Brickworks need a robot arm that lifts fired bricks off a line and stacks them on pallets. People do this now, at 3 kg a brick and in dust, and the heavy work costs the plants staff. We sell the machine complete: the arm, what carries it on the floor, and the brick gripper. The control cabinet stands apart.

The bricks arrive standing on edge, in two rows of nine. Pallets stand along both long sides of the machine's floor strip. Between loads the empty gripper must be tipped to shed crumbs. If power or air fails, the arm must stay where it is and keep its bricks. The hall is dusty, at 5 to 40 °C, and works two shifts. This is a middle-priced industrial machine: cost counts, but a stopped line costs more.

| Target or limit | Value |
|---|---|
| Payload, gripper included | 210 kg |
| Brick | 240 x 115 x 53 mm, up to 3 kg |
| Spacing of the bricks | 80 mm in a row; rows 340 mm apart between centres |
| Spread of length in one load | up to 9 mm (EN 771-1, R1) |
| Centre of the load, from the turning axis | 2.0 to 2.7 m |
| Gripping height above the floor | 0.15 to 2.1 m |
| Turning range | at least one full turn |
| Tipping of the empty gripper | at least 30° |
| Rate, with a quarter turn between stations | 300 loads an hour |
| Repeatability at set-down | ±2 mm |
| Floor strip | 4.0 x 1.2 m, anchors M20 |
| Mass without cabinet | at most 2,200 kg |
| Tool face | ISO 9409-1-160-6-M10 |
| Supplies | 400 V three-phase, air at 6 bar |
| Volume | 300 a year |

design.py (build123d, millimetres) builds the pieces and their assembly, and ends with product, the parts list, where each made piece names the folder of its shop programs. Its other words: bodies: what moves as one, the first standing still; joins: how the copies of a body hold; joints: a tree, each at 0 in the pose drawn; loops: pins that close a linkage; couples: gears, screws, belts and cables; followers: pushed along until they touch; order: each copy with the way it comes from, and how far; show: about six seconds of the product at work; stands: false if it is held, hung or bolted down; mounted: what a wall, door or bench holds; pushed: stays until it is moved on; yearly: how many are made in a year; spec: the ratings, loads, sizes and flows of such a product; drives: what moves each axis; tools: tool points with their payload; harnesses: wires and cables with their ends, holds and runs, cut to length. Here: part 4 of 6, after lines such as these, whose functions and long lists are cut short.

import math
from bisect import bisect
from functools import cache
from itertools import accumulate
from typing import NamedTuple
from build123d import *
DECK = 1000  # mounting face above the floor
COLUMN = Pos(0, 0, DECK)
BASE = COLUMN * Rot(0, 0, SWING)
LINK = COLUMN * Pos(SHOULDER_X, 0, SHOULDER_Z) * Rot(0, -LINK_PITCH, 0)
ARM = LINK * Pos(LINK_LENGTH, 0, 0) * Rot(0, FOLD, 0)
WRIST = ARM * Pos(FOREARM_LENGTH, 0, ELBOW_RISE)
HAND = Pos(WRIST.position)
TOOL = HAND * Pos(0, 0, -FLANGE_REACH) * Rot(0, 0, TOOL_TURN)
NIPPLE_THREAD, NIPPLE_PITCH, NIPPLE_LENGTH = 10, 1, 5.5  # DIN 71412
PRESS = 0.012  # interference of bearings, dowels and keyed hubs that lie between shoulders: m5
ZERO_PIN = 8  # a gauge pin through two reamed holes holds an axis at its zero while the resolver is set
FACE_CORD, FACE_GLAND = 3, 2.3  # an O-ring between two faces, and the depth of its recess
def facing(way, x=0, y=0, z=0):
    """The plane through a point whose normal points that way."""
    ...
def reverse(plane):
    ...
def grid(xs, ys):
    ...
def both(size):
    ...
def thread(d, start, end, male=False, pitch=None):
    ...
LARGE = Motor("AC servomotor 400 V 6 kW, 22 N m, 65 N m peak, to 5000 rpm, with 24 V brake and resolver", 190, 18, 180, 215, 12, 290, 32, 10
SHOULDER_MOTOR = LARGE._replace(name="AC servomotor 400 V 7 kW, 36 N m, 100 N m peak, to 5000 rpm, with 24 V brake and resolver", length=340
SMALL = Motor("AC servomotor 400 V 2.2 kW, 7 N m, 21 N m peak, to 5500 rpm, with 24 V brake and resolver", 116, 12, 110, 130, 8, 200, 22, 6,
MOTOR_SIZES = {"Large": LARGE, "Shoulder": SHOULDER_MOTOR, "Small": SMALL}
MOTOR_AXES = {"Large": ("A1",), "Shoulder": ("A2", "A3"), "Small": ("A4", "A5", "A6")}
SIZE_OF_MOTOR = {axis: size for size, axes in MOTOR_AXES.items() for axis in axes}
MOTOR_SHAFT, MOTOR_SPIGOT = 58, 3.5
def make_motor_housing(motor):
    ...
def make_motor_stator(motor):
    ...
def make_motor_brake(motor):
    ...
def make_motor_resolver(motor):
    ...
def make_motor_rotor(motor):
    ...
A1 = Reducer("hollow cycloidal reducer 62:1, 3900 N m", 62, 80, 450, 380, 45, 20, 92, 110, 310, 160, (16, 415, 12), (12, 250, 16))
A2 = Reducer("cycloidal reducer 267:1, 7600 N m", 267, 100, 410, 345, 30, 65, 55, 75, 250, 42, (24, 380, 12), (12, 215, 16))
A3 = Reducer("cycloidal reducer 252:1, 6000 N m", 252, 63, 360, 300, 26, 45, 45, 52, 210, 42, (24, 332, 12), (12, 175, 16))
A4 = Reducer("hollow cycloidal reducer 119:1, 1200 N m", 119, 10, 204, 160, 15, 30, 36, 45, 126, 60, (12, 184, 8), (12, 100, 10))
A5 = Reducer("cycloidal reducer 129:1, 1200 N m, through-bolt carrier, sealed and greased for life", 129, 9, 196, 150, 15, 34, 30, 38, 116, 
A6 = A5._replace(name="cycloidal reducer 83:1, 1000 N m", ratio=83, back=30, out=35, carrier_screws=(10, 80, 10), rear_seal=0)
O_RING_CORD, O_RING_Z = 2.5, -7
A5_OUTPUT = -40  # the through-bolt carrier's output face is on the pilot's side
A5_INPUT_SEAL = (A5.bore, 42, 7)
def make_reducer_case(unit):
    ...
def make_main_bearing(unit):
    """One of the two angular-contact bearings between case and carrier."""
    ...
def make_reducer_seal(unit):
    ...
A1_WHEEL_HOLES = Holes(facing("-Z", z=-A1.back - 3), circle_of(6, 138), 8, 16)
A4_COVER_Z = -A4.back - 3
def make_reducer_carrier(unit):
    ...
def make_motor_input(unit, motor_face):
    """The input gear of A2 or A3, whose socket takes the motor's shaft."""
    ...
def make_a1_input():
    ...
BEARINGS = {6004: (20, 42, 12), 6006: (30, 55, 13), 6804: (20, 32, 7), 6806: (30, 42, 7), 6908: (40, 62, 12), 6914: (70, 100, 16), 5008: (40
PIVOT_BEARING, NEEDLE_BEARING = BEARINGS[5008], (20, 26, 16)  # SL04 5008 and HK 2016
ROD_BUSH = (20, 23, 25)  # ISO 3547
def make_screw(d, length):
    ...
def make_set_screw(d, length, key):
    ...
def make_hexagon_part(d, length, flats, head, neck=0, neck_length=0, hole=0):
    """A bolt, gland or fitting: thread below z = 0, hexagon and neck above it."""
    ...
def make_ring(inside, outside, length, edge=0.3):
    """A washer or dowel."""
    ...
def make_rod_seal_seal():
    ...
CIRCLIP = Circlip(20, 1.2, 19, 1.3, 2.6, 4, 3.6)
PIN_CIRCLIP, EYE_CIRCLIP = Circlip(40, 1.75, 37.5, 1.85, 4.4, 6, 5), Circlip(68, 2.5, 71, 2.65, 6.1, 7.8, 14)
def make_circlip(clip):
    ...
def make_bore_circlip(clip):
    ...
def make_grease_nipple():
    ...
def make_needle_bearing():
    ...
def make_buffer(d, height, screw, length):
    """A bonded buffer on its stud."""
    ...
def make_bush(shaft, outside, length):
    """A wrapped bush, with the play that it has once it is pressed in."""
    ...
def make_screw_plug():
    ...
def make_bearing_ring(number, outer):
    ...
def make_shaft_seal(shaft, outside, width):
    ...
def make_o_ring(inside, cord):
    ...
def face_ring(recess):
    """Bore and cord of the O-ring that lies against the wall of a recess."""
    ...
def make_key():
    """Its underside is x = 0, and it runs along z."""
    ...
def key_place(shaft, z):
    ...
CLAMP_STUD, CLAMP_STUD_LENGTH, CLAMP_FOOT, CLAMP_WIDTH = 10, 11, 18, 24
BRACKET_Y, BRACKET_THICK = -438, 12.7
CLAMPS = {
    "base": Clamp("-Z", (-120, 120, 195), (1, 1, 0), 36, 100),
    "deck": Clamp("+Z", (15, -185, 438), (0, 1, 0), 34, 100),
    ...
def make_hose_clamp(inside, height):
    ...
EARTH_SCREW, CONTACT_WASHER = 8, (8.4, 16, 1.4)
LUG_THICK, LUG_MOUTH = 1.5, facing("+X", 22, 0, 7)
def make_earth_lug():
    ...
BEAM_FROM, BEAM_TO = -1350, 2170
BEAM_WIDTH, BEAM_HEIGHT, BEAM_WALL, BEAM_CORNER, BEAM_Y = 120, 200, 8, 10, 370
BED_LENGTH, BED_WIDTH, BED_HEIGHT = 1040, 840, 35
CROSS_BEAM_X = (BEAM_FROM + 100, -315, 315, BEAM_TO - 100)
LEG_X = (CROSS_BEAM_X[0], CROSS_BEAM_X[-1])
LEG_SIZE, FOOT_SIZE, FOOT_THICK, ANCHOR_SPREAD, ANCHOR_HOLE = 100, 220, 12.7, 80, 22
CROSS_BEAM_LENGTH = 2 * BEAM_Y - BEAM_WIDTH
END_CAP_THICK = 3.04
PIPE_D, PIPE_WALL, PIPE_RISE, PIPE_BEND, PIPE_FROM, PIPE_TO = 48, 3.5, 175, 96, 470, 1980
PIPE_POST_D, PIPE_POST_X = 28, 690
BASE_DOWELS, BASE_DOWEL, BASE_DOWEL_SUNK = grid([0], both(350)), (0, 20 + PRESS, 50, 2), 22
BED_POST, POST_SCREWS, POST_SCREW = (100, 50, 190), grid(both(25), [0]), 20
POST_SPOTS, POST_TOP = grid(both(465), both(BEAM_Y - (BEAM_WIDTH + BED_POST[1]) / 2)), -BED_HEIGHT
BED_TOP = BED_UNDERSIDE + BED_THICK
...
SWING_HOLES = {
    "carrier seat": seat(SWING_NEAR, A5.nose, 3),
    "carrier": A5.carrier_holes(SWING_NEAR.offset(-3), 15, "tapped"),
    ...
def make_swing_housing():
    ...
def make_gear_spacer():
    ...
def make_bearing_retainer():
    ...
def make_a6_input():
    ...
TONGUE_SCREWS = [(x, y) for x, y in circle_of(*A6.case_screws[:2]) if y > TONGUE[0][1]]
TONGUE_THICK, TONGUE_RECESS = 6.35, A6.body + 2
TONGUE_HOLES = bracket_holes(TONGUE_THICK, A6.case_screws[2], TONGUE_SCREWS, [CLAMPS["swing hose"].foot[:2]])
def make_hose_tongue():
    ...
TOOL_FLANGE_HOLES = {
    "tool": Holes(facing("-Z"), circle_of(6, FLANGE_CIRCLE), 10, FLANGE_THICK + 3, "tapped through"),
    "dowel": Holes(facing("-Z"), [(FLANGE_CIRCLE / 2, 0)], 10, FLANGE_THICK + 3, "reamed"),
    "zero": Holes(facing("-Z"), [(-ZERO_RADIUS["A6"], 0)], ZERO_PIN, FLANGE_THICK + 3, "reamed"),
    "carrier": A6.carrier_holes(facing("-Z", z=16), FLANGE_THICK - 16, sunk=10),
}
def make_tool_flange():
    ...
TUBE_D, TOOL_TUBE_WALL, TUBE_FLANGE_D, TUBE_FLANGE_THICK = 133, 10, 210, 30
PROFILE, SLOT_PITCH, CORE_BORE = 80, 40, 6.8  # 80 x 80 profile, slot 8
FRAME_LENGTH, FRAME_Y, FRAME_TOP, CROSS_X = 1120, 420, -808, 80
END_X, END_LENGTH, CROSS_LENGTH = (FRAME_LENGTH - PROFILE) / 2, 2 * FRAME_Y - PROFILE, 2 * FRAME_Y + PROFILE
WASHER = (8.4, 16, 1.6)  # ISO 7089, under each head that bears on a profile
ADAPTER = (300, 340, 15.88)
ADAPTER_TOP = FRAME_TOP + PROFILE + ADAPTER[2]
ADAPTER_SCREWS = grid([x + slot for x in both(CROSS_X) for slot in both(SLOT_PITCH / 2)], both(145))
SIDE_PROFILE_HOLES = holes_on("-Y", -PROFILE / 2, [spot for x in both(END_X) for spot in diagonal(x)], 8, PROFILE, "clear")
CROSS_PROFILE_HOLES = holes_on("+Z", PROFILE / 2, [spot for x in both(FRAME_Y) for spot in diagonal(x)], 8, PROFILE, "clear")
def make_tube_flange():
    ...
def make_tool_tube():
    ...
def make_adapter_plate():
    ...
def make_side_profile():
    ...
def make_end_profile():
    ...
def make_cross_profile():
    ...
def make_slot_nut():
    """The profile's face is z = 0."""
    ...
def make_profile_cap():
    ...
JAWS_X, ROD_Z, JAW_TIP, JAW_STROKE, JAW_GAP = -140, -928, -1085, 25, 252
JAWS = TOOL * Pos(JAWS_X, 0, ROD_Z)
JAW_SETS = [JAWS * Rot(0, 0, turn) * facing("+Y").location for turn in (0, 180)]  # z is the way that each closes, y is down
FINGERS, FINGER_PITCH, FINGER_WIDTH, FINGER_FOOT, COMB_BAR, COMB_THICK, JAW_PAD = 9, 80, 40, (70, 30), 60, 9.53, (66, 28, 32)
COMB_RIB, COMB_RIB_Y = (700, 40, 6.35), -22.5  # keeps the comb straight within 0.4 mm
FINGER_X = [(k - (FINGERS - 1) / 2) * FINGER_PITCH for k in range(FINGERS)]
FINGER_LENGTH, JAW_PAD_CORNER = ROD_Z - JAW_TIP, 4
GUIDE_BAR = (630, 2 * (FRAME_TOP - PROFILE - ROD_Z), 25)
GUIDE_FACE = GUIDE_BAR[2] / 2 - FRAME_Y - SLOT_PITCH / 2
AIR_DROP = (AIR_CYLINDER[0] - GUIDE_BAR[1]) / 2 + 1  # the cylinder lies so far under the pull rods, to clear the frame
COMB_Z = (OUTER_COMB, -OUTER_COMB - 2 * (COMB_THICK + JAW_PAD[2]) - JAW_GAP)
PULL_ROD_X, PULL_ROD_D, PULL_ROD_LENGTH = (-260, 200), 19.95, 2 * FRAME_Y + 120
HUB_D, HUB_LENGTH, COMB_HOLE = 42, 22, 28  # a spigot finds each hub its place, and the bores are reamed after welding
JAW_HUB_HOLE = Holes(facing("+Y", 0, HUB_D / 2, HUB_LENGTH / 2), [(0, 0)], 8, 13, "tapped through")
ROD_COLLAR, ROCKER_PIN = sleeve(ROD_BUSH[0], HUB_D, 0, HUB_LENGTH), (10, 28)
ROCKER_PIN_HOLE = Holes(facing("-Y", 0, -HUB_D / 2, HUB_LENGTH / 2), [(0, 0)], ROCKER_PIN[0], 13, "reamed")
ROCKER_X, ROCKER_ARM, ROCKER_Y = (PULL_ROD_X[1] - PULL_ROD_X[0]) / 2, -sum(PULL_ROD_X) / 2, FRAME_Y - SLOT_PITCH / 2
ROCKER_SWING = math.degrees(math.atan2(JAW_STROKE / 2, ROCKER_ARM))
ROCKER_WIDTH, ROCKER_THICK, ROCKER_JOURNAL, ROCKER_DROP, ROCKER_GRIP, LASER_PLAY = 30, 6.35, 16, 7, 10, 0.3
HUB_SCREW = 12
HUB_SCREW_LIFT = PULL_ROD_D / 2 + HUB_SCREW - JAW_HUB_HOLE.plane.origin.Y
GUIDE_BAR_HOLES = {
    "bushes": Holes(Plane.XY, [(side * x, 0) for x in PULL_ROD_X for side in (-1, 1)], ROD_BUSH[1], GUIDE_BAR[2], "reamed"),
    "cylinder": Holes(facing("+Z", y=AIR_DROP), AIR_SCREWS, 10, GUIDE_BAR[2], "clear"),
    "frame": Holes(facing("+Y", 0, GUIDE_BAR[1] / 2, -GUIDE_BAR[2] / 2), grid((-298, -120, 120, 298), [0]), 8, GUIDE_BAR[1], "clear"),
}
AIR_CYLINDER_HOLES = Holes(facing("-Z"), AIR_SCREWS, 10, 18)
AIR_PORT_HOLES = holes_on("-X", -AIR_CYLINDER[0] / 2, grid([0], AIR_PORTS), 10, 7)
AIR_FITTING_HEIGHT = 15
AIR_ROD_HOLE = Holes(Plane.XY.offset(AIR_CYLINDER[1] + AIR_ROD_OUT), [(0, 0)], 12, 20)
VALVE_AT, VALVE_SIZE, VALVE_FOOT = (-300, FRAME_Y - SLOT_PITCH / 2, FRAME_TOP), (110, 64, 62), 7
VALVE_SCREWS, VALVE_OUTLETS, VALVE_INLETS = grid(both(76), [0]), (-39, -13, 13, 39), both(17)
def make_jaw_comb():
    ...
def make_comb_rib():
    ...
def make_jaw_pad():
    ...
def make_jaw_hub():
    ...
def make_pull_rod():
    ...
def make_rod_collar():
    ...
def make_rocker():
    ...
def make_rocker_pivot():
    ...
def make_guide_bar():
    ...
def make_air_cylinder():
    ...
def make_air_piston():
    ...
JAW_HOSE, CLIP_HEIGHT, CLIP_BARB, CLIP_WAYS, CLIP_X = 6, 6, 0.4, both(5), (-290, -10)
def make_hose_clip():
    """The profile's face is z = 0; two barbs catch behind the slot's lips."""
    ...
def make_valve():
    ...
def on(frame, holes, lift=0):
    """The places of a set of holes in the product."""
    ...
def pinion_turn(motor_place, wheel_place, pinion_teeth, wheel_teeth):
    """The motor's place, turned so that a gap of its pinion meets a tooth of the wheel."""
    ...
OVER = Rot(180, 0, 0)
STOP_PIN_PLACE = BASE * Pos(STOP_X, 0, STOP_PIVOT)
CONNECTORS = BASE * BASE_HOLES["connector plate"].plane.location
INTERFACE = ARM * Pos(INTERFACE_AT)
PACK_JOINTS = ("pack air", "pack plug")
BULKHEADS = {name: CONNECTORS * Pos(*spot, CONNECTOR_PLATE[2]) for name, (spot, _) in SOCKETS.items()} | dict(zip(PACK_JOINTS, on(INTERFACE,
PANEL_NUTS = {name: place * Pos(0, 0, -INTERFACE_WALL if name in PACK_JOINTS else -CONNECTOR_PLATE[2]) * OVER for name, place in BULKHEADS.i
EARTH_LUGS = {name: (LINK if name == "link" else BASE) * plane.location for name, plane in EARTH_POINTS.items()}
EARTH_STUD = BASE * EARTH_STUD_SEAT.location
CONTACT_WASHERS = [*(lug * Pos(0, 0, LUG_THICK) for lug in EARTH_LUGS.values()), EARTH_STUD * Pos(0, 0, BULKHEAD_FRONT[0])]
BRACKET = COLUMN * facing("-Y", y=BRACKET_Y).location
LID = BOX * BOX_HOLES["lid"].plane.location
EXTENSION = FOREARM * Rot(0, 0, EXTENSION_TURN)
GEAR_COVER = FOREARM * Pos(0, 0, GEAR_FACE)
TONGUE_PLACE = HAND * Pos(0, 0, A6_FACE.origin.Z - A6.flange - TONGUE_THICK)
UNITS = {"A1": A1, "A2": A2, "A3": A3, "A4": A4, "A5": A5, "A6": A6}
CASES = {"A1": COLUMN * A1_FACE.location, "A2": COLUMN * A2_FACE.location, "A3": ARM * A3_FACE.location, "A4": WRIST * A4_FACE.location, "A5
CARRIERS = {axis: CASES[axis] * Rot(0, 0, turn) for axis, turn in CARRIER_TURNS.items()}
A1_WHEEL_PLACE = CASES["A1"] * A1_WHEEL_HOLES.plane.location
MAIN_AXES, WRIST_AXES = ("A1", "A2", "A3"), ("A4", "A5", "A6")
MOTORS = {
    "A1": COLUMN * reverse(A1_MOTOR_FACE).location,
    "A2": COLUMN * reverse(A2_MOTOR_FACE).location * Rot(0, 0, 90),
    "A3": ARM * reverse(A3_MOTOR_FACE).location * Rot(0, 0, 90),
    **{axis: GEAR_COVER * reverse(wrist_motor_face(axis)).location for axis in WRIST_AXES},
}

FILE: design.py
ROTORS = {
    "A1": pinion_turn(MOTORS["A1"], A1_WHEEL_PLACE, A1_PINION_TEETH, A1_WHEEL_TEETH),
    **{axis: MOTORS[axis] * Rot(0, 0, -90) for axis in ("A2", "A3")},
    **{axis: pinion_turn(MOTORS[axis], FOREARM, WRIST_PINION_TEETH, WRIST_WHEEL_TEETH) for axis in WRIST_AXES},
}
PINION_SCREWS = {axis: on(ROTORS[axis], pinion_hole(MOTOR_SIZES[SIZE_OF_MOTOR[axis]]), PINION_SCREW - PINION_HUB)[0] for axis in ("A1", *WRIST_AXES)}
UNDER_SPIGOT = Pos(0, 0, MOTOR_SPIGOT + FACE_GLAND / 2)
ROOT = WRIST * A5_DRIVER.location
A5_TUBE_SEALS = [FOREARM * Pos(0, 0, ROOT_END + BEARINGS[6006][2] + 1), CASES["A4"] * Pos(0, 0, A4_COVER_Z + A5_SEAL[2]) * OVER]
BEVEL_SHAFTS = [WRIST * plane.location for plane in (A5_SIDE, A6_SIDE, A6_CROSS)]
A5_PULLEY = WRIST * Pos(-A5_APEX, 0, 0) * A5_SIDE.location
A6_MITRE = HAND * Plane((0, 0, 0), (0, -1, 0), (0, 0, -1)).location * Rot(0, 0, BEND)
PULLEYS = [*BEVEL_SHAFTS, A5_PULLEY]
ROLLERS = [*on(WRIST, WRIST_HOLES["near roller"]), *on(WRIST, WRIST_HOLES["far roller"])]
ROD_EYE = EYE * Rot(90, 0, 0)
BEARING_PLACES = {
    5008: [*(DRUM * face.offset(-PIVOT_BEARING[2]).location for face in TRUNNION_FACES.values()), ROD_EYE * Pos(0, 0, -PIVOT_BEARING[2] / 2)],
    6004: [*(shaft * Pos(0, 0, z) for shaft in BEVEL_SHAFTS for z in (MITRE_BACK, COLLAR_SPAN[1])), A6_MITRE * Pos(0, 0, -A6_BEARING_Z)],
    6006: [ROOT * Pos(0, 0, MITRE_BACK), FOREARM * Pos(0, 0, ROOT_END)],
    6804: [FOREARM * Pos(0, 0, z) for z in (HEAD_FRONT - BEARINGS[6804][2], HEAD_FLOOR)],
    6806: [FOREARM * Pos(0, 0, z) for z in (TUBES["A5"].teeth[0], PLATE_BEARING_Z)],
    6908: [FOREARM * Pos(0, 0, TUBES["A4"].teeth[0])],
    6914: [*on(HAND, SWING_HOLES["support seat"], -SWING_HOLES["support seat"].depth), FOREARM * Pos(0, 0, WHEEL_SEAT.origin.X)],
}
SHAFT_CLIPS = [*(shaft * Pos(0, 0, MITRE_FRONT) * OVER for shaft in (*BEVEL_SHAFTS, A6_MITRE)), *(shaft * Pos(0, 0, PULLEY_END) for shaft in PULLEYS)]
KEYS = [
    *[FOREARM * key_place(tube.d, z) for tube in TUBES.values() for z in (tube.rear_key, tube.front_key)],
    *[shaft * key_place(20, z) for shaft in BEVEL_SHAFTS for z in (MITRE_KEY, PULLEY_KEY)],
    A5_PULLEY * key_place(20, PULLEY_KEY), A6_MITRE * key_place(20, MITRE_KEY),
]
PIVOT_PINS = [*(COLUMN * face.location for face in HORN_FACES), LINK * EAR_FACE.location]
PISTON_PLACE = EYE * Pos(0, 0, -EYE_SHANK - ROD_LENGTH - PISTON_GRIP)
TAPER_PLUGS = on(BASE, BASE_HOLES["A1 drain"]) + on(COLUMN, COLUMN_HOLES["A1 level"])
# Each main axis has a filler and a drain; the wrist's single plugs are turned up to fill and down to drain.
# A4 is greased at the nipple on the wrist flange, until the old grease has left by the plug on the reducer's other side.
PLUGS = {
    "column": ("column", on(COLUMN, COLUMN_HOLES["A1 oil"]) + on(COLUMN, COLUMN_HOLES["A2 oil"])),
    "A3": ("arm", on(ARM, HOUSING_HOLES["A3 oil"])),
    "gear case": ("arm", on(GEAR_COVER, MOTOR_PLATE_HOLES["oil"])),
    "wrist": ("wrist", on(WRIST, WRIST_HOLES["oil"]) + on(WRIST, WRIST_HOLES["A4 drain"])),
    "swing": ("swing", on(HAND, SWING_HOLES["oil"])),
    "gallery": ("drum", [place for side in GALLERIES for place in on(DRUM, FRONT_CAP_HOLES[f"plug {side}"])]),
}
*ACCUMULATORS, BURST_DISC = on(DRUM, FRONT_CAP_HOLES["ports"])
NIPPLES = on(ROD_EYE, EYE_HOLES["nipple"]) + on(FOREARM, WRIST_FLANGE_HOLES["nipple"])
BUFFERS = [*on(COLUMN, COLUMN_HOLES["buffers"]), *on(ARM, HOUSING_HOLES["buffers"])]
LINK_FITTINGS = [*on(LINK, LINK_HOLES["lower fittings"]), *on(LINK, LINK_HOLES["upper fittings"])]
GLANDS = on(BOX, BOX_HOLES["glands"])

SIDE_PROFILES = [TOOL * Rot(0, 0, turn) * Pos(0, -FRAME_Y, FRAME_TOP - PROFILE / 2) for turn in (0, 180)]
END_PROFILES = [TOOL * Pos(x, 0, FRAME_TOP - PROFILE / 2) * Rot(0, 0, 90) for x in both(END_X)]
CROSS_PROFILES = [TOOL * Pos(x, 0, FRAME_TOP + PROFILE / 2) * Rot(0, 0, 90) for x in both(CROSS_X)]
PROFILE_CAPS = [place * facing(way).offset(length / 2).location for places, length in ((SIDE_PROFILES, FRAME_LENGTH), (CROSS_PROFILES, CROSS_LENGTH)) for place in places for way in ("-X", "+X")]
GUIDE_BARS = [jaws * Pos(0, 0, GUIDE_FACE) for jaws in JAW_SETS]
AIR_CYLINDERS = [bar * Pos(0, AIR_DROP, 0) for bar in GUIDE_BARS]
COMBS = [jaws * Pos(0, 0, z) for jaws in JAW_SETS for z in COMB_Z]
JAW_HUBS = [comb * Pos(x, 0, COMB_THICK) for comb in COMBS for x in PULL_ROD_X]
COLLARS = [jaws * Pos(x, 0, z - (JAW_STROKE + HUB_LENGTH) / 2) for jaws, x, z in zip(JAW_SETS, PULL_ROD_X[::-1], both(ROCKER_Y))]
ROCKER_PINS = [on(collar, ROCKER_PIN_HOLE, -ROCKER_PIN[0])[0] for collar in COLLARS]
ROCKER = JAWS * Pos(ROCKER_X, -ROCKER_Y, GUIDE_BAR[1] / 2) * Rot(0, 0, ROCKER_SWING) * OVER
HOSE_CLIPS = [side * facing("+Y", x, PROFILE / 2, -SLOT_PITCH / 2).location for side, x in zip(SIDE_PROFILES, CLIP_X)]
VALVE = TOOL * Pos(VALVE_AT)
AIR_FITTINGS = [place for cylinder in AIR_CYLINDERS for place in on(cylinder, AIR_PORT_HOLES)]
SLOT_NUTS = {
    "cross profiles": [place * Rot(0, 0, 90) for profile in CROSS_PROFILES for place in on(profile, CROSS_PROFILE_HOLES, -PROFILE)],
    "guide bars": [place for bar in GUIDE_BARS for place in on(bar, GUIDE_BAR_HOLES["frame"], -GUIDE_BAR[1])],
    "valve": [VALVE * Pos(spot) for spot in VALVE_SCREWS],
    "rocker": [JAWS * Pos(ROCKER_X, -ROCKER_Y, GUIDE_BAR[1] / 2) * OVER],
    "adapter": [TOOL * Pos(x, y, FRAME_TOP + PROFILE) * Rot(0, 0, 90) for x, y in ADAPTER_SCREWS],
}

# Each hose clamp's body and frame.
CLAMP_FRAMES = {
    "base": ("base", BASE),
    **dict.fromkeys(("deck", "far deck", "riser", "bracket", "mast"), ("column", COLUMN)),
    **dict.fromkeys(("link low", "link low hose", "link high hose", "link back"), ("link", LINK)),
    **dict.fromkeys(HOUSING_CLAMPS, ("arm", ARM)),
    "extension hose": ("arm", EXTENSION), "wrist hose": ("wrist", WRIST), "swing hose": ("swing", HAND), "tool hose": ("tool", TOOL),
}


def clamps_of(inside, height):
    return [name for name, clamp in CLAMPS.items() if (clamp.bore, clamp.height) == (inside, height)]


def clamp_place(name):
    return CLAMP_FRAMES[name][1] * CLAMPS[name].plane.location


class Screws(NamedTuple):
    """Like socket screws, at the mouths of their tapped holes, through pieces that are grip thick."""

    body: str
    d: int
    length: int
    grip: float
    mouths: list


def motor_screws(axis, body, motor, length):
    return Screws(body, motor.screw, length, motor.flange, on(MOTORS[axis], motor.fixing(facing("-Z"))))


def case_screws(axis, body, length):
    unit = UNITS[axis]
    return Screws(body, unit.case_screws[2], length, unit.flange, on(CASES[axis], unit.case_holes(Plane.XY, 0)))


def carrier_screws(axis, body, length, holes):
    return Screws(body, holes.size, length, holes.depth, on(CARRIERS[axis], UNITS[axis].output_holes))


# The reducers' screws are 12.9; each ring carries its axis's peak torque by friction. All screws, studs and set screws go in with
# thread locker, which also seals the holes that are tapped through; it is not listed as a join
SCREWS = {
    "bed": Screws("base", POST_SCREW, 70, BED_TOP - POST_TOP, on(BASE, BED_HOLES["posts"], POST_TOP - BED_TOP)),
    **{f"{name} earth": Screws("link" if name == "link" else "base", EARTH_SCREW, 16, LUG_THICK + CONTACT_WASHER[2], [place]) for name, place in EARTH_LUGS.items()},
    "A1 carrier": carrier_screws("A1", "base", 65, BASE_HOLES["carrier"]),
    "cable tube": Screws("base", 6, 16, CABLE_TUBE_HOLES.depth, on(BASE, BASE_HOLES["tube"])),
    "connector plate": Screws("base", 6, 12, CONNECTOR_PLATE[2], on(BASE, BASE_HOLES["connector plate"])),
    "cable cover": Screws("base", 6, 12, CABLE_COVER[2], on(BASE, BASE_HOLES["cable cover"])),
    "A1 wheel": Screws("A1 input", 8, 25, A1_WHEEL_SCREWS.depth, on(CASES["A1"], A1_WHEEL_HOLES)),
    "A1 case": case_screws("A1", "column", 65),
    "A1 motor": motor_screws("A1", "column", LARGE, 35),
    "A2 case": case_screws("A2", "column", 50),
    "A2 motor": motor_screws("A2", "column", SHOULDER_MOTOR, 35),
    "near pin": Screws("column", 8, 25, PIVOT_PIN_HOLES.depth, on(COLUMN, COLUMN_HOLES["near pin"])),
    "far pin": Screws("column", 8, 25, PIVOT_PIN_HOLES.depth, on(COLUMN, COLUMN_HOLES["far pin"])),
    "bracket": Screws("column", 10, 30, BRACKET_THICK, on(COLUMN, COLUMN_HOLES["bracket"])),
    "bracket arm": Screws("column", 10, 25, BRACKET_THICK, [BRACKET * Pos(x, y, BRACKET_THICK) for x, y in BRACKET_ARM_SCREWS]),
    "box": Screws("column", 6, 16, BOX_HOLES["column"].depth, on(COLUMN, COLUMN_HOLES["box"])),
    "board": Screws("column", 3, 8, BOARD_THICK, on(BOX, BOX_HOLES["board"])),
    "lid": Screws("column", 5, 16, LID_THICK + GASKET_THICK, on(BOX, BOX_HOLES["lid"])),
    "A2 carrier": carrier_screws("A2", "link", 110, LINK_HOLES["A2 carrier"]),
    "A3 carrier": carrier_screws("A3", "link", 60, LINK_HOLES["A3 carrier"]),
    "ear pin": Screws("link", 8, 25, PIVOT_PIN_HOLES.depth, on(LINK, LINK_HOLES["pin"])),
    "link fittings": Screws("link", 12, 16, 3, LINK_FITTINGS),
    "rear cap": Screws("drum", 10, 30, REAR_CAP_THICK, on(DRUM, DRUM_HOLES["rear"])),
    "front cap": Screws("drum", 10, 60, FRONT_CAP_HOLES["screws"].depth, on(DRUM, DRUM_HOLES["front"])),
    "piston": Screws("piston rod", 20, 70, PISTON_GRIP, [PISTON_PLACE * Pos(0, 0, PISTON_GRIP) * OVER]),
    "A3 case": case_screws("A3", "arm", 50),
    "A3 motor": motor_screws("A3", "arm", SHOULDER_MOTOR, 35),
    "interface": Screws("arm", 6, 20, INTERFACE_WALL, on(ARM, HOUSING_HOLES["interface"])),
    "neck": Screws("arm", 10, 40, EXTENSION_GRIP, on(ARM, HOUSING_HOLES["neck"])),
    "wrist flange": Screws("arm", 10, 40, EXTENSION_GRIP, on(FOREARM, WRIST_FLANGE_HOLES["extension"])),
    "motor plate": Screws("arm", 8, 20, MOTOR_PLATE_HOLES["screws"].depth, on(ARM, HOUSING_HOLES["motor plate"])),
    **{f"{axis} motor": motor_screws(axis, "arm", SMALL, 30) for axis in WRIST_AXES},
    "A4 carrier": carrier_screws("A4", "arm", 30, WRIST_FLANGE_HOLES["carrier"]),
    "A4 case": case_screws("A4", "wrist", 30),
    "A5 case": case_screws("A5", "wrist", 30),
    **{name: Screws("wrist", 6, 20, CARTRIDGE_LIP, on(WRIST, WRIST_HOLES[name])) for name in ("root cartridge", "A5 side", "A6 side", "A6 cross")},
    **{name: Screws("wrist", 6, 30, COVER_HOLES.depth, on(WRIST, WRIST_HOLES[name])) for name in ("near cover", "far cover")},
    **{name: Screws("wrist", 8, 45, ROLLER_GRIP, [place]) for name, place in zip(("near roller", "far roller"), ROLLERS)},
    "A5 carrier": Screws("swing", 12, 90, A5.out - A5_OUTPUT, on(HAND, SWING_HOLES["carrier"])),
    "A6 case": Screws("swing", 8, 30, A6.flange, [CASES["A6"] * Pos(x, -y) for x, y in SWING_HOLES["A6 case"].spots if (x, y) not in TONGUE_SCREWS]),
    "tongue": Screws("swing", 8, 35, A6.flange + TONGUE_THICK, [CASES["A6"] * Pos(x, -y) for x, y in TONGUE_SCREWS]),
    "A6 carrier": carrier_screws("A6", "tool", 25, TOOL_FLANGE_HOLES["carrier"]),
    "tool": Screws("tool", 10, 50, TUBE_FLANGE_THICK, on(TOOL, TOOL_FLANGE_HOLES["tool"])),
    "adapter": Screws("tool", 8, 25, ADAPTER[2], SLOT_NUTS["adapter"]),
    "cross profiles": Screws("tool", 8, 90, PROFILE + WASHER[2], SLOT_NUTS["cross profiles"]),
    "guide bars": Screws("tool", 8, 90, GUIDE_BAR[1], SLOT_NUTS["guide bars"]),
    "valve": Screws("tool", 8, 16, VALVE_FOOT, SLOT_NUTS["valve"]),
    "rocker": Screws("tool", 8, 20, ROCKER_GRIP, SLOT_NUTS["rocker"]),
    **{f"frame {k}": Screws("tool", 8, 100, PROFILE + WASHER[2], on(place, SIDE_PROFILE_HOLES, -PROFILE)) for k, place in enumerate(SIDE_PROFILES, 1)},
    **{f"cylinder {k}": Screws("tool", 10, 40, GUIDE_BAR[2], on(place, AIR_CYLINDER_HOLES)) for k, place in enumerate(AIR_CYLINDERS, 1)},
    **{f"comb {k}": Screws(f"jaws {k}", 12, 25, COMB_THICK, on(place, AIR_ROD_HOLE)) for k, place in enumerate(AIR_CYLINDERS, 1)},
}
WASHERED = ("frame 1", "frame 2", "cross profiles")


def screw_places(d, length):
    return [mouth * Pos(0, 0, group.grip) for group in SCREWS.values() if (group.d, group.length) == (d, length) for mouth in group.mouths]


if __name__ == "__main__":
    assembly = Compound(children=[
        *[BASE * Pos(BEAM_FROM, y, BEAM_Z) * make_beam() for y in both(BEAM_Y)],  # Beam
        *[BASE * Pos(x, -CROSS_BEAM_LENGTH / 2, BEAM_Z) * Rot(0, 0, 90) * make_cross_beam() for x in CROSS_BEAM_X],  # Cross beam
        *[BASE * Pos(x, y, FOOT_THICK - DECK) * Rot(0, -90, 0) * make_leg() for x, y in grid(LEG_X, both(BEAM_Y))],  # Leg
        *[BASE * Pos(x, y, -DECK) * make_foot_plate() for x, y in grid(LEG_X, both(BEAM_Y))],  # Foot plate
        *[BASE * facing("+X", x, y, BEAM_Z).location * make_beam_cap() for x, y in grid((BEAM_FROM - END_CAP_THICK, BEAM_TO), both(BEAM_Y))],  # Beam cap
        *[BASE * Pos(x, y, POST_TOP) * make_bed_post() for x, y in POST_SPOTS],  # Bed post
        *[BASE * Pos(x, y, POST_TOP) * make_bed_shim() for x, y in POST_SPOTS],  # Bed shim
        BASE * make_bed_plate(),  # Bed plate
        BASE * Pos(PIPE_TO, -BEAM_Y, -BED_HEIGHT) * make_conduit_pipe(),  # Conduit pipe
        BASE * Pos(PIPE_POST_X, -BEAM_Y, -BED_HEIGHT) * make_pipe_post(),  # Pipe post
        BASE * make_base(),  # Base
        BASE * Pos(*BASE_DOWELS[0], -BASE_DOWEL_SUNK) * make_ring(*BASE_DOWEL),  # Base dowel
        BASE * Pos(*BASE_DOWELS[1], -BASE_DOWEL_SUNK) * make_flat_sided_dowel(),  # Flat-sided dowel
        *[place * make_ring(25, 44, 4) for place in on(BASE, BASE_HOLES["bolts"])],  # Base washer
        *[place * make_hexagon_part(24, 65, 36, 15) for place in on(BASE, BASE_HOLES["bolts"], 4)],  # Base bolt
        BASE * Pos(0, 0, BASE_CEILING) * make_cable_tube(),  # Cable tube
        BASE * Pos(0, 0, BASE_CEILING + sum(TUBE_GROOVE[1:]) / 2) * make_o_ring(TUBE_GROOVE[0], O_RING_CORD),  # Cable tube O-ring
        on(BASE, BASE_HOLES["recess"], -FACE_GLAND / 2)[0] * make_o_ring(*face_ring(CARRIER_RECESS)),  # Base O-ring
        STOP_PIN_PLACE * make_stop_pin(),  # Stop pin
        STOP_PIN_PLACE * facing("+X", -40).location * make_ring(0, STOP_AXLE + PRESS, 80, 1.6),  # Stop axle
        *[BASE * plane.location * make_buffer(*TAIL_BUFFER) for plane in TAIL_BUFFER_SEATS],  # Tail buffer
        CONNECTORS * make_connector_plate(),  # Connector plate
        BASE * BASE_HOLES["cable cover"].plane.location * make_cable_cover(),  # Cable cover
        *[BULKHEADS[axis] * make_bulkhead(40) for axis in MAIN_AXES],  # Motor socket
        *[BULKHEADS[axis] * make_bulkhead(25) for axis in WRIST_AXES],  # Wrist motor socket
        *[BULKHEADS[name] * make_bulkhead(16) for name in ("data", "tool", "pack plug")],  # Signal socket
        *[BULKHEADS[name] * make_bulkhead(16, 6) for name in ("air", "pack air")],  # Air coupling
        *[PANEL_NUTS[axis] * make_nut(40, 46, 5) for axis in MAIN_AXES],  # Panel nut M40
        *[PANEL_NUTS[axis] * make_nut(25, 30, 4) for axis in WRIST_AXES],  # Panel nut M25
        *[PANEL_NUTS[name] * make_nut(16, 20, 4) for name in ("data", "tool", "air", *PACK_JOINTS)],  # Panel nut M16
        EARTH_STUD * make_bulkhead(EARTH_SCREW),  # Earth stud
        *[place * make_earth_lug() for place in EARTH_LUGS.values()],  # Earth lug
        *[place * make_ring(*CONTACT_WASHER) for place in CONTACT_WASHERS],  # Contact washer
        CONTACT_WASHERS[-1] * Pos(0, 0, CONTACT_WASHER[2]) * make_nut(EARTH_SCREW, 13, 6.8),  # Nut M8
        COLUMN * make_column(),  # Column
        A1_WHEEL_PLACE * make_a1_wheel(),  # A1 wheel
        ROTORS["A1"] * make_pinion(*A1_PINION),  # A1 pinion
        COLUMN * COLUMN_HOLES["seal seat"].places(-A1_SEAL[2])[0] * make_shaft_seal(*A1_SEAL),  # Cable tube seal
        *[place * make_stop_buffer() for place in BUFFERS],  # Stop buffer
        *[place * make_stop_stud() for place in BUFFERS],  # Stop stud
        BRACKET * make_bracket_plate(),  # Bracket plate
        BRACKET * Pos(0, 0, BRACKET_THICK) * make_bracket_arm(),  # Bracket arm
        BOX * make_board_box(),  # Board box
        BOX * Pos(BOARD_AT) * make_resolver_board(),  # Resolver board
        LID * make_box_gasket(),  # Box gasket
        LID * Pos(0, 0, GASKET_THICK) * make_box_lid(),  # Box lid
        *[place * make_gland() for place in GLANDS],  # Cable gland

        LINK * make_link_arm(),  # Link arm
        on(LINK, LINK_HOLES["shoulder peg"])[0] * make_stop_peg(PEGS["shoulder"]),  # Shoulder peg
        on(LINK, LINK_HOLES["elbow peg"])[0] * make_stop_peg(PEGS["elbow"]),  # Elbow peg
        *[place * make_ring(13, 37, 3) for place in LINK_FITTINGS],  # Link washer
        DRUM * make_drum(),  # Drum
        DRUM * Pos(0, 0, DRUM_REAR - REAR_CAP_THICK) * make_rear_cap(),  # Rear cap
        on(DRUM * Pos(0, 0, DRUM_REAR - REAR_CAP_THICK), BREATHER_HOLE)[0] * make_hexagon_part(16, 10, 22, 5, 18, 4),  # Breather
        DRUM * make_front_cap(),  # Front cap
        DRUM * make_cylinder_tube(),  # Cylinder tube
        DRUM * Pos(0, 0, CYLINDER_SPAN[1] - FACE_GLAND / 2) * make_o_ring(*face_ring(TUBE_RECESS)),  # Cylinder O-ring
        DRUM * Pos(0, 0, SEAL_GROOVE[1]) * Rot(180, 0, 0) * make_rod_seal_seal(),  # Rod seal
        DRUM * Pos(0, 0, GUIDE_Z) * make_bush(*GUIDE_BUSH),  # Guide bush
        DRUM * Pos(0, 0, WIPER_Z) * make_ring(WIPER[0], WIPER[1] + 0.2, WIPER[2]),  # Wiper
        *[place * make_accumulator() for place in ACCUMULATORS],  # Accumulator
        DRUM * Pos(0, 0, SADDLE_Z) * make_accumulator_saddle(),  # Accumulator saddle
        DRUM * Pos(0, 0, SADDLE_Z) * make_band_clamp(),  # Band clamp
        BURST_DISC * make_hexagon_part(18, 12, 22, 8),  # Burst disc
        on(DRUM, FRONT_CAP_HOLES["gauge"])[0] * make_gauge(),  # Pressure gauge
        on(DRUM, FRONT_CAP_HOLES["gauge"])[1] * make_hexagon_part(10, 10, 17, 8, 16, 20),  # Filling coupling
        PISTON_PLACE * make_piston(),  # Piston
        PISTON_PLACE * Pos(0, 0, PISTON_GROOVE[1]) * make_ring(PISTON_GROOVE[0] - SEAL_SQUEEZE, CYLINDER_BORE, PISTON_SEAL_WIDTH),  # Piston seal
        *[PISTON_PLACE * Pos(0, 0, z) * make_guide_ring(d) for d, z, _ in GUIDE_GROOVES],  # Piston guide ring
        PISTON_PLACE * Pos(0, 0, sum(POCKET_GROOVE[1:]) / 2) * make_o_ring(ROD_D, O_RING_CORD),  # Piston O-ring
        PISTON_PLACE * Pos(0, 0, PISTON_GRIP) * make_piston_rod(),  # Piston rod
        EYE * Pos(0, 0, -30 - EYE_SHANK) * make_ring(0, 20, 60, 1.5),  # Rod stud
        ROD_EYE * make_rod_eye(),  # Rod eye
        *[place * make_pivot_pin() for place in PIVOT_PINS],  # Pivot pin
        *[place * make_bearing_ring(5008, False) for place in BEARING_PLACES[5008]],  # Inner ring 5008
        *[place * make_bearing_ring(5008, True) for place in BEARING_PLACES[5008]],  # Outer ring 5008
        PIVOT_PINS[2] * Pos(0, 0, PIN_GROOVE[2]) * OVER * make_circlip(PIN_CIRCLIP),  # Circlip 40
        ROD_EYE * Pos(0, 0, EYE_GROOVE[1]) * make_bore_circlip(EYE_CIRCLIP),  # Circlip 68
        *[place * make_grease_nipple() for place in NIPPLES],  # Grease nipple
        ARM * make_arm_housing(),  # Arm housing
        INTERFACE * make_interface_angle(),  # Interface angle
        GEAR_COVER * make_motor_plate(),  # Motor plate
        *[place * make_ring(0, PLATE_DOWEL[0] + PRESS, PLATE_DOWEL[1], 1) for place in on(ARM, HOUSING_HOLES["dowels"], -PLATE_DOWEL[1] / 2)],  # Plate dowel
        FOREARM * Pos(0, 0, NECK_END) * make_centring_ring(),  # Centring ring
        EXTENSION * make_arm_extension(),  # Arm extension
        FOREARM * make_wrist_flange(),  # Wrist flange
        *[FOREARM * place * make_shaft_seal(*A4_SEAL) for place in (Pos(0, 0, WRIST_FLANGE[0][1]), Pos(0, 0, GEAR_SEAL_X + A4_SEAL[2]) * OVER)],  # A4 tube seal
        FOREARM * make_drive_tube("A4"),  # A4 tube
        FOREARM * make_drive_tube("A5", A5_FRONT_HALF),  # A5 tube
        FOREARM * make_drive_tube("A5", A5_REAR_HALF),  # A5 rear tube
        FOREARM * make_drive_tube("A6"),  # A6 tube
        FOREARM * make_drive_wheel("A4"),  # A4 wheel
        FOREARM * make_drive_wheel("A5"),  # A5 wheel
        FOREARM * make_drive_wheel("A6"),  # A6 wheel
        ROTORS["A4"] * make_pinion(*wrist_pinion("A4")),  # A4 pinion
        ROTORS["A5"] * make_pinion(*wrist_pinion("A5")),  # A5 pinion
        ROTORS["A6"] * make_pinion(*wrist_pinion("A6")),  # A6 pinion
        FOREARM * Pos(0, 0, NEEDLE_Z) * make_needle_bearing(),  # Needle bearing
        *[place * make_shaft_seal(*A5_SEAL) for place in A5_TUBE_SEALS],  # A5 tube seal
        FOREARM * Pos(0, 0, TUBES["A5"].front) * make_shaft_seal(*A6_SEAL),  # A6 tube seal
        *[FOREARM * Pos(0, 0, z) * make_ring(*TUBE_PLUG) for z in (TUBES["A6"].rear, TUBES["A6"].front - TUBE_PLUG[2])],  # Tube plug
        FOREARM * make_tube_head(),  # Tube head
        FOREARM * Pos(0, 0, HEAD_FLOOR + BEARINGS[6804][2]) * make_ring(*HEAD_SPACER),  # Bearing spacer
        FOREARM * make_shrink_ring(),  # Shrink ring
        *[place * make_circlip(CIRCLIP) for place in SHAFT_CLIPS],  # Circlip 20
        WRIST * make_wrist_body(),  # Wrist body
        on(WRIST, WRIST_HOLES["zero"])[0] * make_zero_plug(),  # Gauge hole plug
        *[WRIST * face.location * make_wrist_cover() for face in COVER_FACES],  # Wrist cover
        *[WRIST * flank.location * make_buffer(*WRIST_BUFFER) for flank in NOSE_FLANKS],  # Wrist buffer
        ROOT * make_cartridge(ROOT_CARTRIDGE, 6006, A5_SEAL),  # Root cartridge
        *[place * make_cartridge(WRIST_HALF, 6004, BEVEL_SEAL) for place in BEVEL_SHAFTS],  # Side cartridge
        *[place * make_bevel_shaft() for place in BEVEL_SHAFTS],  # Bevel shaft
        ROOT * make_mitre_gear(30),  # Hollow mitre gear
        *[place * make_mitre_gear(20) for place in (*BEVEL_SHAFTS, A6_MITRE, WRIST * A6_DRIVER.location)],  # Mitre gear
        *[place * Pos(0, 0, PULLEY_Y) * make_pulley() for place in PULLEYS],  # Pulley
        A5_PULLEY * Pos(0, 0, BELT_Y) * make_belt(-A5_APEX),  # A5 belt
        BEVEL_SHAFTS[1] * Pos(0, 0, BELT_Y) * make_belt(-A6_APEX),  # A6 belt
        *[place * make_tension_roller() for place in ROLLERS],  # Tension roller
        *[place * make_key() for place in KEYS],  # Key
        *[place * make_bearing_ring(6004, False) for place in BEARING_PLACES[6004]],  # Inner ring 6004
        *[place * make_bearing_ring(6004, True) for place in BEARING_PLACES[6004]],  # Outer ring 6004
        *[place * make_bearing_ring(6006, False) for place in BEARING_PLACES[6006]],  # Inner ring 6006
        *[place * make_bearing_ring(6006, True) for place in BEARING_PLACES[6006]],  # Outer ring 6006
        *[place * make_bearing_ring(6804, False) for place in BEARING_PLACES[6804]],  # Inner ring 6804
        *[place * make_bearing_ring(6804, True) for place in BEARING_PLACES[6804]],  # Outer ring 6804
        *[place * make_bearing_ring(6806, False) for place in BEARING_PLACES[6806]],  # Inner ring 6806
        *[place * make_bearing_ring(6806, True) for place in BEARING_PLACES[6806]],  # Outer ring 6806
        *[place * make_bearing_ring(6908, False) for place in BEARING_PLACES[6908]],  # Inner ring 6908
        *[place * make_bearing_ring(6908, True) for place in BEARING_PLACES[6908]],  # Outer ring 6908
        *[place * make_bearing_ring(6914, False) for place in BEARING_PLACES[6914]],  # Inner ring 6914
        *[place * make_bearing_ring(6914, True) for place in BEARING_PLACES[6914]],  # Outer ring 6914
        HAND * make_swing_housing(),  # Swing housing
        HAND * make_gear_spacer(),  # Gear spacer
        HAND * make_bearing_retainer(),  # Bearing retainer
        HAND * reverse(SWING_FAR).location * make_shaft_seal(*SWING_SEAL),  # Swing seal
        *[place * Pos(0, 0, COLLAR_SPAN[1] - 1) * OVER * make_shaft_seal(*BEVEL_SEAL) for place in BEVEL_SHAFTS],  # Bevel shaft seal
        TONGUE_PLACE * make_hose_tongue(),  # Hose tongue
        on(TONGUE_PLACE, TONGUE_HOLES[1])[0] * make_nut(10, 16, 5),  # Lock nut
        TOOL * make_tool_flange(),  # Tool flange
        *[place * make_screw_plug() for _, places in PLUGS.values() for place in places],  # Screw plug
        *[place * make_set_screw(18, 10, 8) for place in TAPER_PLUGS],  # Taper plug
        MOTORS["A1"] * make_motor_housing(LARGE),  # Large motor housing
        MOTORS["A1"] * make_motor_stator(LARGE),  # Large motor stator
        MOTORS["A1"] * make_motor_brake(LARGE),  # Large motor brake
        MOTORS["A1"] * make_motor_resolver(LARGE),  # Large motor resolver
        ROTORS["A1"] * make_motor_rotor(LARGE),  # Large motor rotor
        *[MOTORS[axis] * make_motor_housing(SHOULDER_MOTOR) for axis in MOTOR_AXES["Shoulder"]],  # Shoulder motor housing
        *[MOTORS[axis] * make_motor_stator(SHOULDER_MOTOR) for axis in MOTOR_AXES["Shoulder"]],  # Shoulder motor stator
        *[MOTORS[axis] * make_motor_brake(SHOULDER_MOTOR) for axis in MOTOR_AXES["Shoulder"]],  # Shoulder motor brake
        *[MOTORS[axis] * make_motor_resolver(SHOULDER_MOTOR) for axis in MOTOR_AXES["Shoulder"]],  # Shoulder motor resolver
        *[ROTORS[axis] * make_motor_rotor(SHOULDER_MOTOR) for axis in MOTOR_AXES["Shoulder"]],  # Shoulder motor rotor
        *[MOTORS[axis] * make_motor_housing(SMALL) for axis in WRIST_AXES],  # Small motor housing
        *[MOTORS[axis] * make_motor_stator(SMALL) for axis in WRIST_AXES],  # Small motor stator
        *[MOTORS[axis] * make_motor_brake(SMALL) for axis in WRIST_AXES],  # Small motor brake
        *[MOTORS[axis] * make_motor_resolver(SMALL) for axis in WRIST_AXES],  # Small motor resolver
        *[ROTORS[axis] * make_motor_rotor(SMALL) for axis in WRIST_AXES],  # Small motor rotor
        *[MOTORS[axis] * UNDER_SPIGOT * make_o_ring(*face_ring(LARGE.pilot)) for axis in MAIN_AXES],  # Main motor O-ring
        *[MOTORS[axis] * UNDER_SPIGOT * make_o_ring(*face_ring(SMALL.pilot)) for axis in WRIST_AXES],  # Wrist motor O-ring
        *[place * make_set_screw(8, PINION_SCREW, 4) for place in PINION_SCREWS.values()],  # Pinion screw
        CASES["A1"] * make_reducer_case(A1),  # A1 reducer case
        CARRIERS["A1"] * make_reducer_carrier(A1),  # A1 reducer carrier
        CASES["A1"] * make_a1_input(),  # A1 reducer input
        *[CASES["A1"] * Pos(0, 0, z) * make_main_bearing(A1) for z, _ in A1.rows],  # A1 main bearing
        CASES["A1"] * make_reducer_seal(A1),  # A1 reducer seal
        CASES["A1"] * Pos(0, 0, O_RING_Z) * make_o_ring(A1.groove, O_RING_CORD),  # A1 O-ring
        CASES["A2"] * make_reducer_case(A2),  # A2 reducer case
        CARRIERS["A2"] * make_reducer_carrier(A2),  # A2 reducer carrier
        CASES["A2"] * make_motor_input(A2, A2_FACE.origin.Y - A2_MOTOR_FACE.origin.Y),  # A2 reducer input
        *[CASES["A2"] * Pos(0, 0, z) * make_main_bearing(A2) for z, _ in A2.rows],  # A2 main bearing
        CASES["A2"] * make_reducer_seal(A2),  # A2 reducer seal
        CASES["A2"] * Pos(0, 0, O_RING_Z) * make_o_ring(A2.groove, O_RING_CORD),  # A2 O-ring
        CASES["A3"] * make_reducer_case(A3),  # A3 reducer case
        CARRIERS["A3"] * make_reducer_carrier(A3),  # A3 reducer carrier
        CASES["A3"] * make_motor_input(A3, A3_Y - A3_MOTOR_FACE.origin.Y),  # A3 reducer input
        *[CASES["A3"] * Pos(0, 0, z) * make_main_bearing(A3) for z, _ in A3.rows],  # A3 main bearing
        CASES["A3"] * make_reducer_seal(A3),  # A3 reducer seal
        CASES["A3"] * Pos(0, 0, O_RING_Z) * make_o_ring(A3.groove, O_RING_CORD),  # A3 O-ring
        CASES["A4"] * make_reducer_case(A4),  # A4 reducer case
        CARRIERS["A4"] * make_reducer_carrier(A4),  # A4 reducer carrier
        CASES["A4"] * make_a4_input(),  # A4 reducer input
        CASES["A4"] * make_a4_cover(),  # A4 reducer cover
        *[CASES["A4"] * Pos(0, 0, z) * make_main_bearing(A4) for z, _ in A4.rows],  # A4 main bearing
        CASES["A4"] * make_reducer_seal(A4),  # A4 reducer seal
        CASES["A4"] * Pos(0, 0, O_RING_Z) * make_o_ring(A4.groove, O_RING_CORD),  # A4 O-ring
        CASES["A5"] * make_reducer_case(A5),  # A5 reducer case
        CARRIERS["A5"] * make_reducer_carrier(A5),  # A5 reducer carrier
        A5_PULLEY * Pos(0, 0, -A5_FACE.origin.Y) * make_a5_input(),  # A5 reducer input
        *[CASES["A5"] * Pos(0, 0, z) * make_main_bearing(A5) for z, _ in A5.rows],  # A5 main bearing
        *[CASES["A5"] * Pos(0, 0, z) * make_reducer_seal(A5) for z in (0, 1 - A5.back - A5.rows[1][1])],  # A5 reducer seal
        CASES["A5"] * Pos(0, 0, A5.out) * OVER * make_shaft_seal(*A5_INPUT_SEAL),  # A5 input seal
        CASES["A5"] * Pos(0, 0, O_RING_Z) * make_o_ring(A5.groove, O_RING_CORD),  # A5 O-ring
        CASES["A6"] * make_reducer_case(A6),  # A6 reducer case
        CARRIERS["A6"] * make_reducer_carrier(A6),  # A6 reducer carrier
        A6_MITRE * Pos(0, 0, -A6_FACE.origin.Z) * make_a6_input(),  # A6 reducer input
        *[CASES["A6"] * Pos(0, 0, z) * make_main_bearing(A6) for z, _ in A6.rows],  # A6 main bearing
        CASES["A6"] * make_reducer_seal(A6),  # A6 reducer seal
        CASES["A6"] * Pos(0, 0, O_RING_Z) * make_o_ring(A6.groove, O_RING_CORD),  # A6 O-ring
        TOOL * make_tube_flange(),  # Tube flange
        on(TOOL, TOOL_FLANGE_HOLES["dowel"], -15)[0] * make_ring(0, 10 + PRESS, 30, 1),  # Tool dowel
        TOOL * Pos(0, 0, ADAPTER_TOP) * make_tool_tube(),  # Tool tube
        TOOL * Pos(0, 0, FRAME_TOP + PROFILE) * make_adapter_plate(),  # Adapter plate
        *[place * make_side_profile() for place in SIDE_PROFILES],  # Side profile
        *[place * make_end_profile() for place in END_PROFILES],  # End profile
        *[place * make_cross_profile() for place in CROSS_PROFILES],  # Cross profile
        *[place * make_profile_cap() for place in PROFILE_CAPS],  # Profile cap
        *[place * make_slot_nut() for places in SLOT_NUTS.values() for place in places],  # Slot nut
        *[mouth * Pos(0, 0, PROFILE) * make_ring(*WASHER) for name in WASHERED for mouth in SCREWS[name].mouths],  # Washer
        *[place * make_guide_bar() for place in GUIDE_BARS],  # Guide bar
        *[place * make_bush(*ROD_BUSH) for bar in GUIDE_BARS for place in on(bar, GUIDE_BAR_HOLES["bushes"], -ROD_BUSH[2])],  # Rod bush
        *[jaws * Pos(x, 0, 0) * make_pull_rod() for jaws in JAW_SETS for x in PULL_ROD_X],  # Pull rod
        *[place * make_jaw_comb() for place in COMBS],  # Jaw comb
        *[comb * Pos(0, COMB_RIB_Y, COMB_THICK + COMB_RIB[1] / 2) * Rot(90, 0, 0) * make_comb_rib() for comb in COMBS],  # Comb rib
        *[place * make_jaw_hub() for place in JAW_HUBS],  # Jaw hub
        *[place * make_rod_collar() for place in COLLARS],  # Rod collar
        *[place * make_ring(0, ROCKER_PIN[0] + PRESS, ROCKER_PIN[1], 1) for place in ROCKER_PINS],  # Rocker pin
        ROCKER * Pos(0, 0, ROCKER_DROP - ROCKER_THICK) * make_rocker(),  # Rocker
        ROCKER * make_rocker_pivot(),  # Rocker pivot
        *[hub_place * JAW_HUB_HOLE.places(HUB_SCREW_LIFT)[0] * make_set_screw(8, HUB_SCREW, 4) for hub_place in JAW_HUBS + COLLARS],  # Set screw
        *[comb * Pos(x, FINGER_LENGTH - FINGER_FOOT[1] / 2, COMB_THICK) * make_jaw_pad() for comb in COMBS for x in FINGER_X],  # Jaw pad
        *[place * make_air_cylinder() for place in AIR_CYLINDERS],  # Air cylinder
        *[place * make_air_piston() for place in AIR_CYLINDERS],  # Air piston
        *[place * make_hexagon_part(10, 6, 13, 6, 11, AIR_FITTING_HEIGHT - 6, 4) for place in AIR_FITTINGS],  # Air fitting
        *[place * make_hose_clip() for place in HOSE_CLIPS],  # Hose clip
        VALVE * make_valve(),  # Valve
        *[clamp_place(name) * make_hose_clamp(36, 100) for name in clamps_of(36, 100)],  # Hose clamp 36x100
        *[clamp_place(name) * make_hose_clamp(34, 100) for name in clamps_of(34, 100)],  # Hose clamp 34x100
        *[clamp_place(name) * make_hose_clamp(32, 70) for name in clamps_of(32, 70)],  # Hose clamp 32x70
        *[clamp_place(name) * make_hose_clamp(32, 35) for name in clamps_of(32, 35)],  # Hose clamp 32x35
        *[clamp_place(name) * make_hose_clamp(28, 100) for name in clamps_of(28, 100)],  # Hose clamp 28x100
        *[clamp_place(name) * make_hose_clamp(28, 70) for name in clamps_of(28, 70)],  # Hose clamp 28x70
        *[clamp_place(name) * make_hose_clamp(28, 35) for name in clamps_of(28, 35)],  # Hose clamp 28x35
        *[clamp_place(name) * make_hose_clamp(26, 100) for name in clamps_of(26, 100)],  # Hose clamp 26x100
        *[clamp_place(name) * make_hose_clamp(16, 30) for name in clamps_of(16, 30)],  # Hose clamp 16x30
        *[place * make_screw(3, 8) for place in screw_places(3, 8)],  # Screw M3x8
        *[place * make_screw(5, 16) for place in screw_places(5, 16)],  # Screw M5x16
        *[place * make_screw(6, 12) for place in screw_places(6, 12)],  # Screw M6x12
        *[place * make_screw(6, 16) for place in screw_places(6, 16)],  # Screw M6x16
        *[place * make_screw(6, 20) for place in screw_places(6, 20)],  # Screw M6x20
        *[place * make_screw(6, 30) for place in screw_places(6, 30)],  # Screw M6x30
        *[place * make_screw(8, 16) for place in screw_places(8, 16)],  # Screw M8x16
        *[place * make_screw(8, 20) for place in screw_places(8, 20)],  # Screw M8x20
        *[place * make_screw(8, 25) for place in screw_places(8, 25)],  # Screw M8x25
        *[place * make_screw(8, 30) for place in screw_places(8, 30)],  # Screw M8x30
        *[place * make_screw(8, 35) for place in screw_places(8, 35)],  # Screw M8x35
        *[place * make_screw(8, 45) for place in screw_places(8, 45)],  # Screw M8x45
        *[place * make_screw(8, 90) for place in screw_places(8, 90)],  # Screw M8x90
        *[place * make_screw(8, 100) for place in screw_places(8, 100)],  # Screw M8x100
        *[place * make_screw(10, 25) for place in screw_places(10, 25)],  # Screw M10x25
        *[place * make_screw(10, 30) for place in screw_places(10, 30)],  # Screw M10x30
        *[place * make_screw(10, 40) for place in screw_places(10, 40)],  # Screw M10x40
        *[place * make_screw(10, 50) for place in screw_places(10, 50)],  # Screw M10x50
        *[place * make_screw(10, 60) for place in screw_places(10, 60)],  # Screw M10x60
        *[place * make_screw(12, 16) for place in screw_places(12, 16)],  # Screw M12x16
        *[place * make_screw(12, 25) for place in screw_places(12, 25)],  # Screw M12x25
        *[place * make_screw(12, 35) for place in screw_places(12, 35)],  # Screw M12x35
        *[place * make_screw(12, 50) for place in screw_places(12, 50)],  # Screw M12x50
        *[place * make_screw(12, 65) for place in screw_places(12, 65)],  # Screw M12x65
        *[place * make_screw(12, 90) for place in screw_places(12, 90)],  # Screw M12x90
        *[place * make_screw(16, 60) for place in screw_places(16, 60)],  # Screw M16x60
        *[place * make_screw(16, 65) for place in screw_places(16, 65)],  # Screw M16x65

        *[place * make_screw(16, 110) for place in screw_places(16, 110)],  # Screw M16x110
        *[place * make_screw(20, 70) for place in screw_places(20, 70)],  # Screw M20x70
    ])

# ---------------------------------------------------------------- parts list

ORANGE, BLUE, BLACK, GREY = "#d2492a paint", "#123c58 paint", "black paint", "#3c3a3c paint"
S235, S355, C45, CRMO = "mild steel S235", "structural steel S355", "steel C45", "alloy steel 42CrMo4"
IRON, A356, AL6061, AL6063 = "ductile iron", "aluminium A356", "aluminium 6061-T6", "aluminium 6063-T6"
MADE = [
    (S235, BLUE, "Beam", "Cross beam", "Leg", "Foot plate", "Beam cap", "Bed post", "Bed plate"),
    (S235, "zinc steel", "Bed shim"),
    (S235, BLACK, "Conduit pipe", "Pipe post", "Bracket plate", "Bracket arm", "Interface angle", "Jaw hub"),
    (S235, GREY, "Tube flange", "Tool tube", "Adapter plate"),
    (S235, ORANGE, "Connector plate", "Cable cover"),
    (S355, BLACK, "Jaw comb", "Comb rib", "Hose tongue"),
    (S355, "steel", "Cylinder tube"),
    (S355, "zinc steel", "Rocker", "Rod collar"),
    (IRON, ORANGE, "Base", "Column", "Link arm", "Swing housing"),
    (IRON, "steel", "Piston"),
    (A356, ORANGE, "Drum", "Arm housing", "Arm extension", "Wrist body", "Wrist cover"),
    (A356, BLACK, "Board box"),
    (AL6061, ORANGE, "Rear cap", "Front cap", "Motor plate"),
    (AL6061, BLACK, "Box lid", "Guide bar"),
    (AL6063, "aluminium", "Side profile", "End profile", "Cross profile"),
    (C45, ORANGE, "Wrist flange", "Rod eye"),
    (C45, "steel", "Cable tube", "Centring ring", "Root cartridge", "Side cartridge", "A4 tube", "A5 tube", "A5 rear tube", "A6 tube", "Tube head", "Shrink ring", "Gear spacer", "Bearing retainer"),
    (C45, "chrome", "Piston rod", "Pull rod"),
    (CRMO, ORANGE, "Stop pin", "Pivot pin"),
    (CRMO, "steel", "Shoulder peg", "Elbow peg", "Stop stud", "Bevel shaft", "Tool flange"),
    ("case-hardening steel 16MnCr5", "steel", *(f"{axis} {gear}" for axis in ("A1", *WRIST_AXES) for gear in ("wheel", "pinion"))),
    ("phosphor bronze", "bronze", "Rocker pivot"),
    ("TPU", "black plastic", "Stop buffer"),
    ("rubber NBR", "black rubber", "Box gasket", "Accumulator saddle"),
    ("foam", "black rubber", "Jaw pad"),
    ("FR4", "green", "Resolver board"),
]


def bought(name, finish="steel", material="steel", **more):
    return {"bought": name, "finish": finish, "material": material, **more}


def stud(d, length, pitch=None):
    return [thread(d, (0, 0, 0), (0, 0, -length), True, pitch)]


MOTOR_SHARES = {"housing": 0.24, "stator": 0.42, "brake": 0.12, "resolver": 0.02, "rotor": 0.2}
REDUCER_SHARES = {"reducer case": 0.39, "reducer carrier": 0.53, "main bearing": 0.02, "reducer seal": 0.005}
CIRCLIP_KINDS = {"shaft circlip DIN 471": (CIRCLIP, PIN_CIRCLIP), "bore circlip DIN 472": (EYE_CIRCLIP,)}
SHAFT_SEALS = {"Cable tube seal": A1_SEAL, "A4 tube seal": A4_SEAL, "A5 tube seal": A5_SEAL, "A6 tube seal": A6_SEAL, "Bevel shaft seal": BEVEL_SEAL, "Swing seal": SWING_SEAL}
PIECES = {
    **{name: {"folder": name.lower().replace(" ", "_"), "material": material, "finish": finish} for material, finish, *names in MADE for name in names},
    **{f"{size} motor {part}": bought(motor.name, {"housing": ORANGE, "stator": "copper"}.get(part, "steel"), grams=round(1000 * share * motor.kilograms)) for size, motor in MOTOR_SIZES.items() for part, share in MOTOR_SHARES.items()},
    **{f"{axis} {part}": bought(unit.name, {"reducer case": ORANGE, "reducer seal": "black rubber"}.get(part, "steel"), grams=round(1000 * share * unit.kilograms)) for axis, unit in UNITS.items() for part, share in REDUCER_SHARES.items()},
    **{f"{axis} reducer input": bought(unit.name) for axis, unit in UNITS.items()},
    **{f"{axis} O-ring": {"bought": f"ORING {unit.groove}x{O_RING_CORD}"} for axis, unit in UNITS.items()},
    **{f"Screw M{group.d}x{group.length}": {"bought": f"ISO4762 M{group.d}x{group.length}"} for group in SCREWS.values()},
    **{f"{ring} ring {number}": bought(f"BEARING {number}" if d == 20 else f"sealed ball bearing {number}, {d} x {outside} x {width}") for number, (d, outside, width) in BEARINGS.items() for ring in ("Inner", "Outer")},
    **{f"{ring} ring 5008": bought("sealed full-complement cylindrical roller bearing SL04 5008, {} x {} x {}, greased".format(*PIVOT_BEARING)) for ring in ("Inner", "Outer")},
    **{f"Hose clamp {clamp.bore}x{clamp.height}": bought(f"rubber-lined cable clamp {clamp.bore} on a stud M10 x {clamp.height}", "blackened steel", threads=stud(CLAMP_STUD, CLAMP_STUD_LENGTH)) for clamp in CLAMPS.values()},
    **{name: bought("wrapped composite bush {} x {} x {}".format(*sizes), "bronze") for name, sizes in (("Rod bush", ROD_BUSH), ("Guide bush", GUIDE_BUSH))},
    **{name: bought("rotary shaft seal {} x {} x {}, type A, fkm".format(*sizes), "black rubber", "rubber FKM") for name, sizes in SHAFT_SEALS.items()},
    **{f"Circlip {clip.size}": bought("{} {} x {}, groove {} x {}".format(kind, *clip), "blackened spring steel", "spring steel", flexible=True) for kind, clips in CIRCLIP_KINDS.items() for clip in clips},
    "Grease nipple": bought("grease nipple DIN 71412 A M10x1", "zinc steel", threads=stud(NIPPLE_THREAD, NIPPLE_LENGTH, NIPPLE_PITCH)),
    "Needle bearing": bought("drawn-cup needle roller bearing HK 2016-2RS, {} x {} x {}, sealed and greased".format(*NEEDLE_BEARING), grams=15),
    "Tube plug": bought("ribbed sealing plug for a bore of 12, oil-proof", "black rubber", "rubber NBR"),
    "Gauge hole plug": bought(f"ribbed sealing plug with a head, for a bore of {ZERO_PIN}", "black rubber", "rubber NBR"),
    "Piston guide ring": bought("split guide ring of bronze-filled PTFE strip {} x {}, for a bore of {}".format(*GUIDE_STRIP, CYLINDER_BORE), "brown plastic", "PTFE", flexible=True),
    **{f"{axis} belt": bought(f"timing belt round-tooth 5 mm, 25 wide, endless, {length} long, {length // BELT_PITCH} teeth", "black rubber", "rubber", flexible=True) for axis, apex in (("A5", A5_APEX), ("A6", A6_APEX)) for length in [PULLEY_TEETH * BELT_PITCH - 2 * apex]},
    "A4 reducer cover": bought(A4.name),
    "A5 input seal": bought(A5.name, "black rubber", "rubber FKM"),
    "Pulley": bought("timing pulley round-tooth 5 mm, 40 teeth, 25 wide, one flange, bore 20 with keyway"),
    "Tension roller": bought(f"belt tension roller 40 x 27 with one flange, on a ball bearing and an eccentric of {ROLLER_THROW}, for M8"),
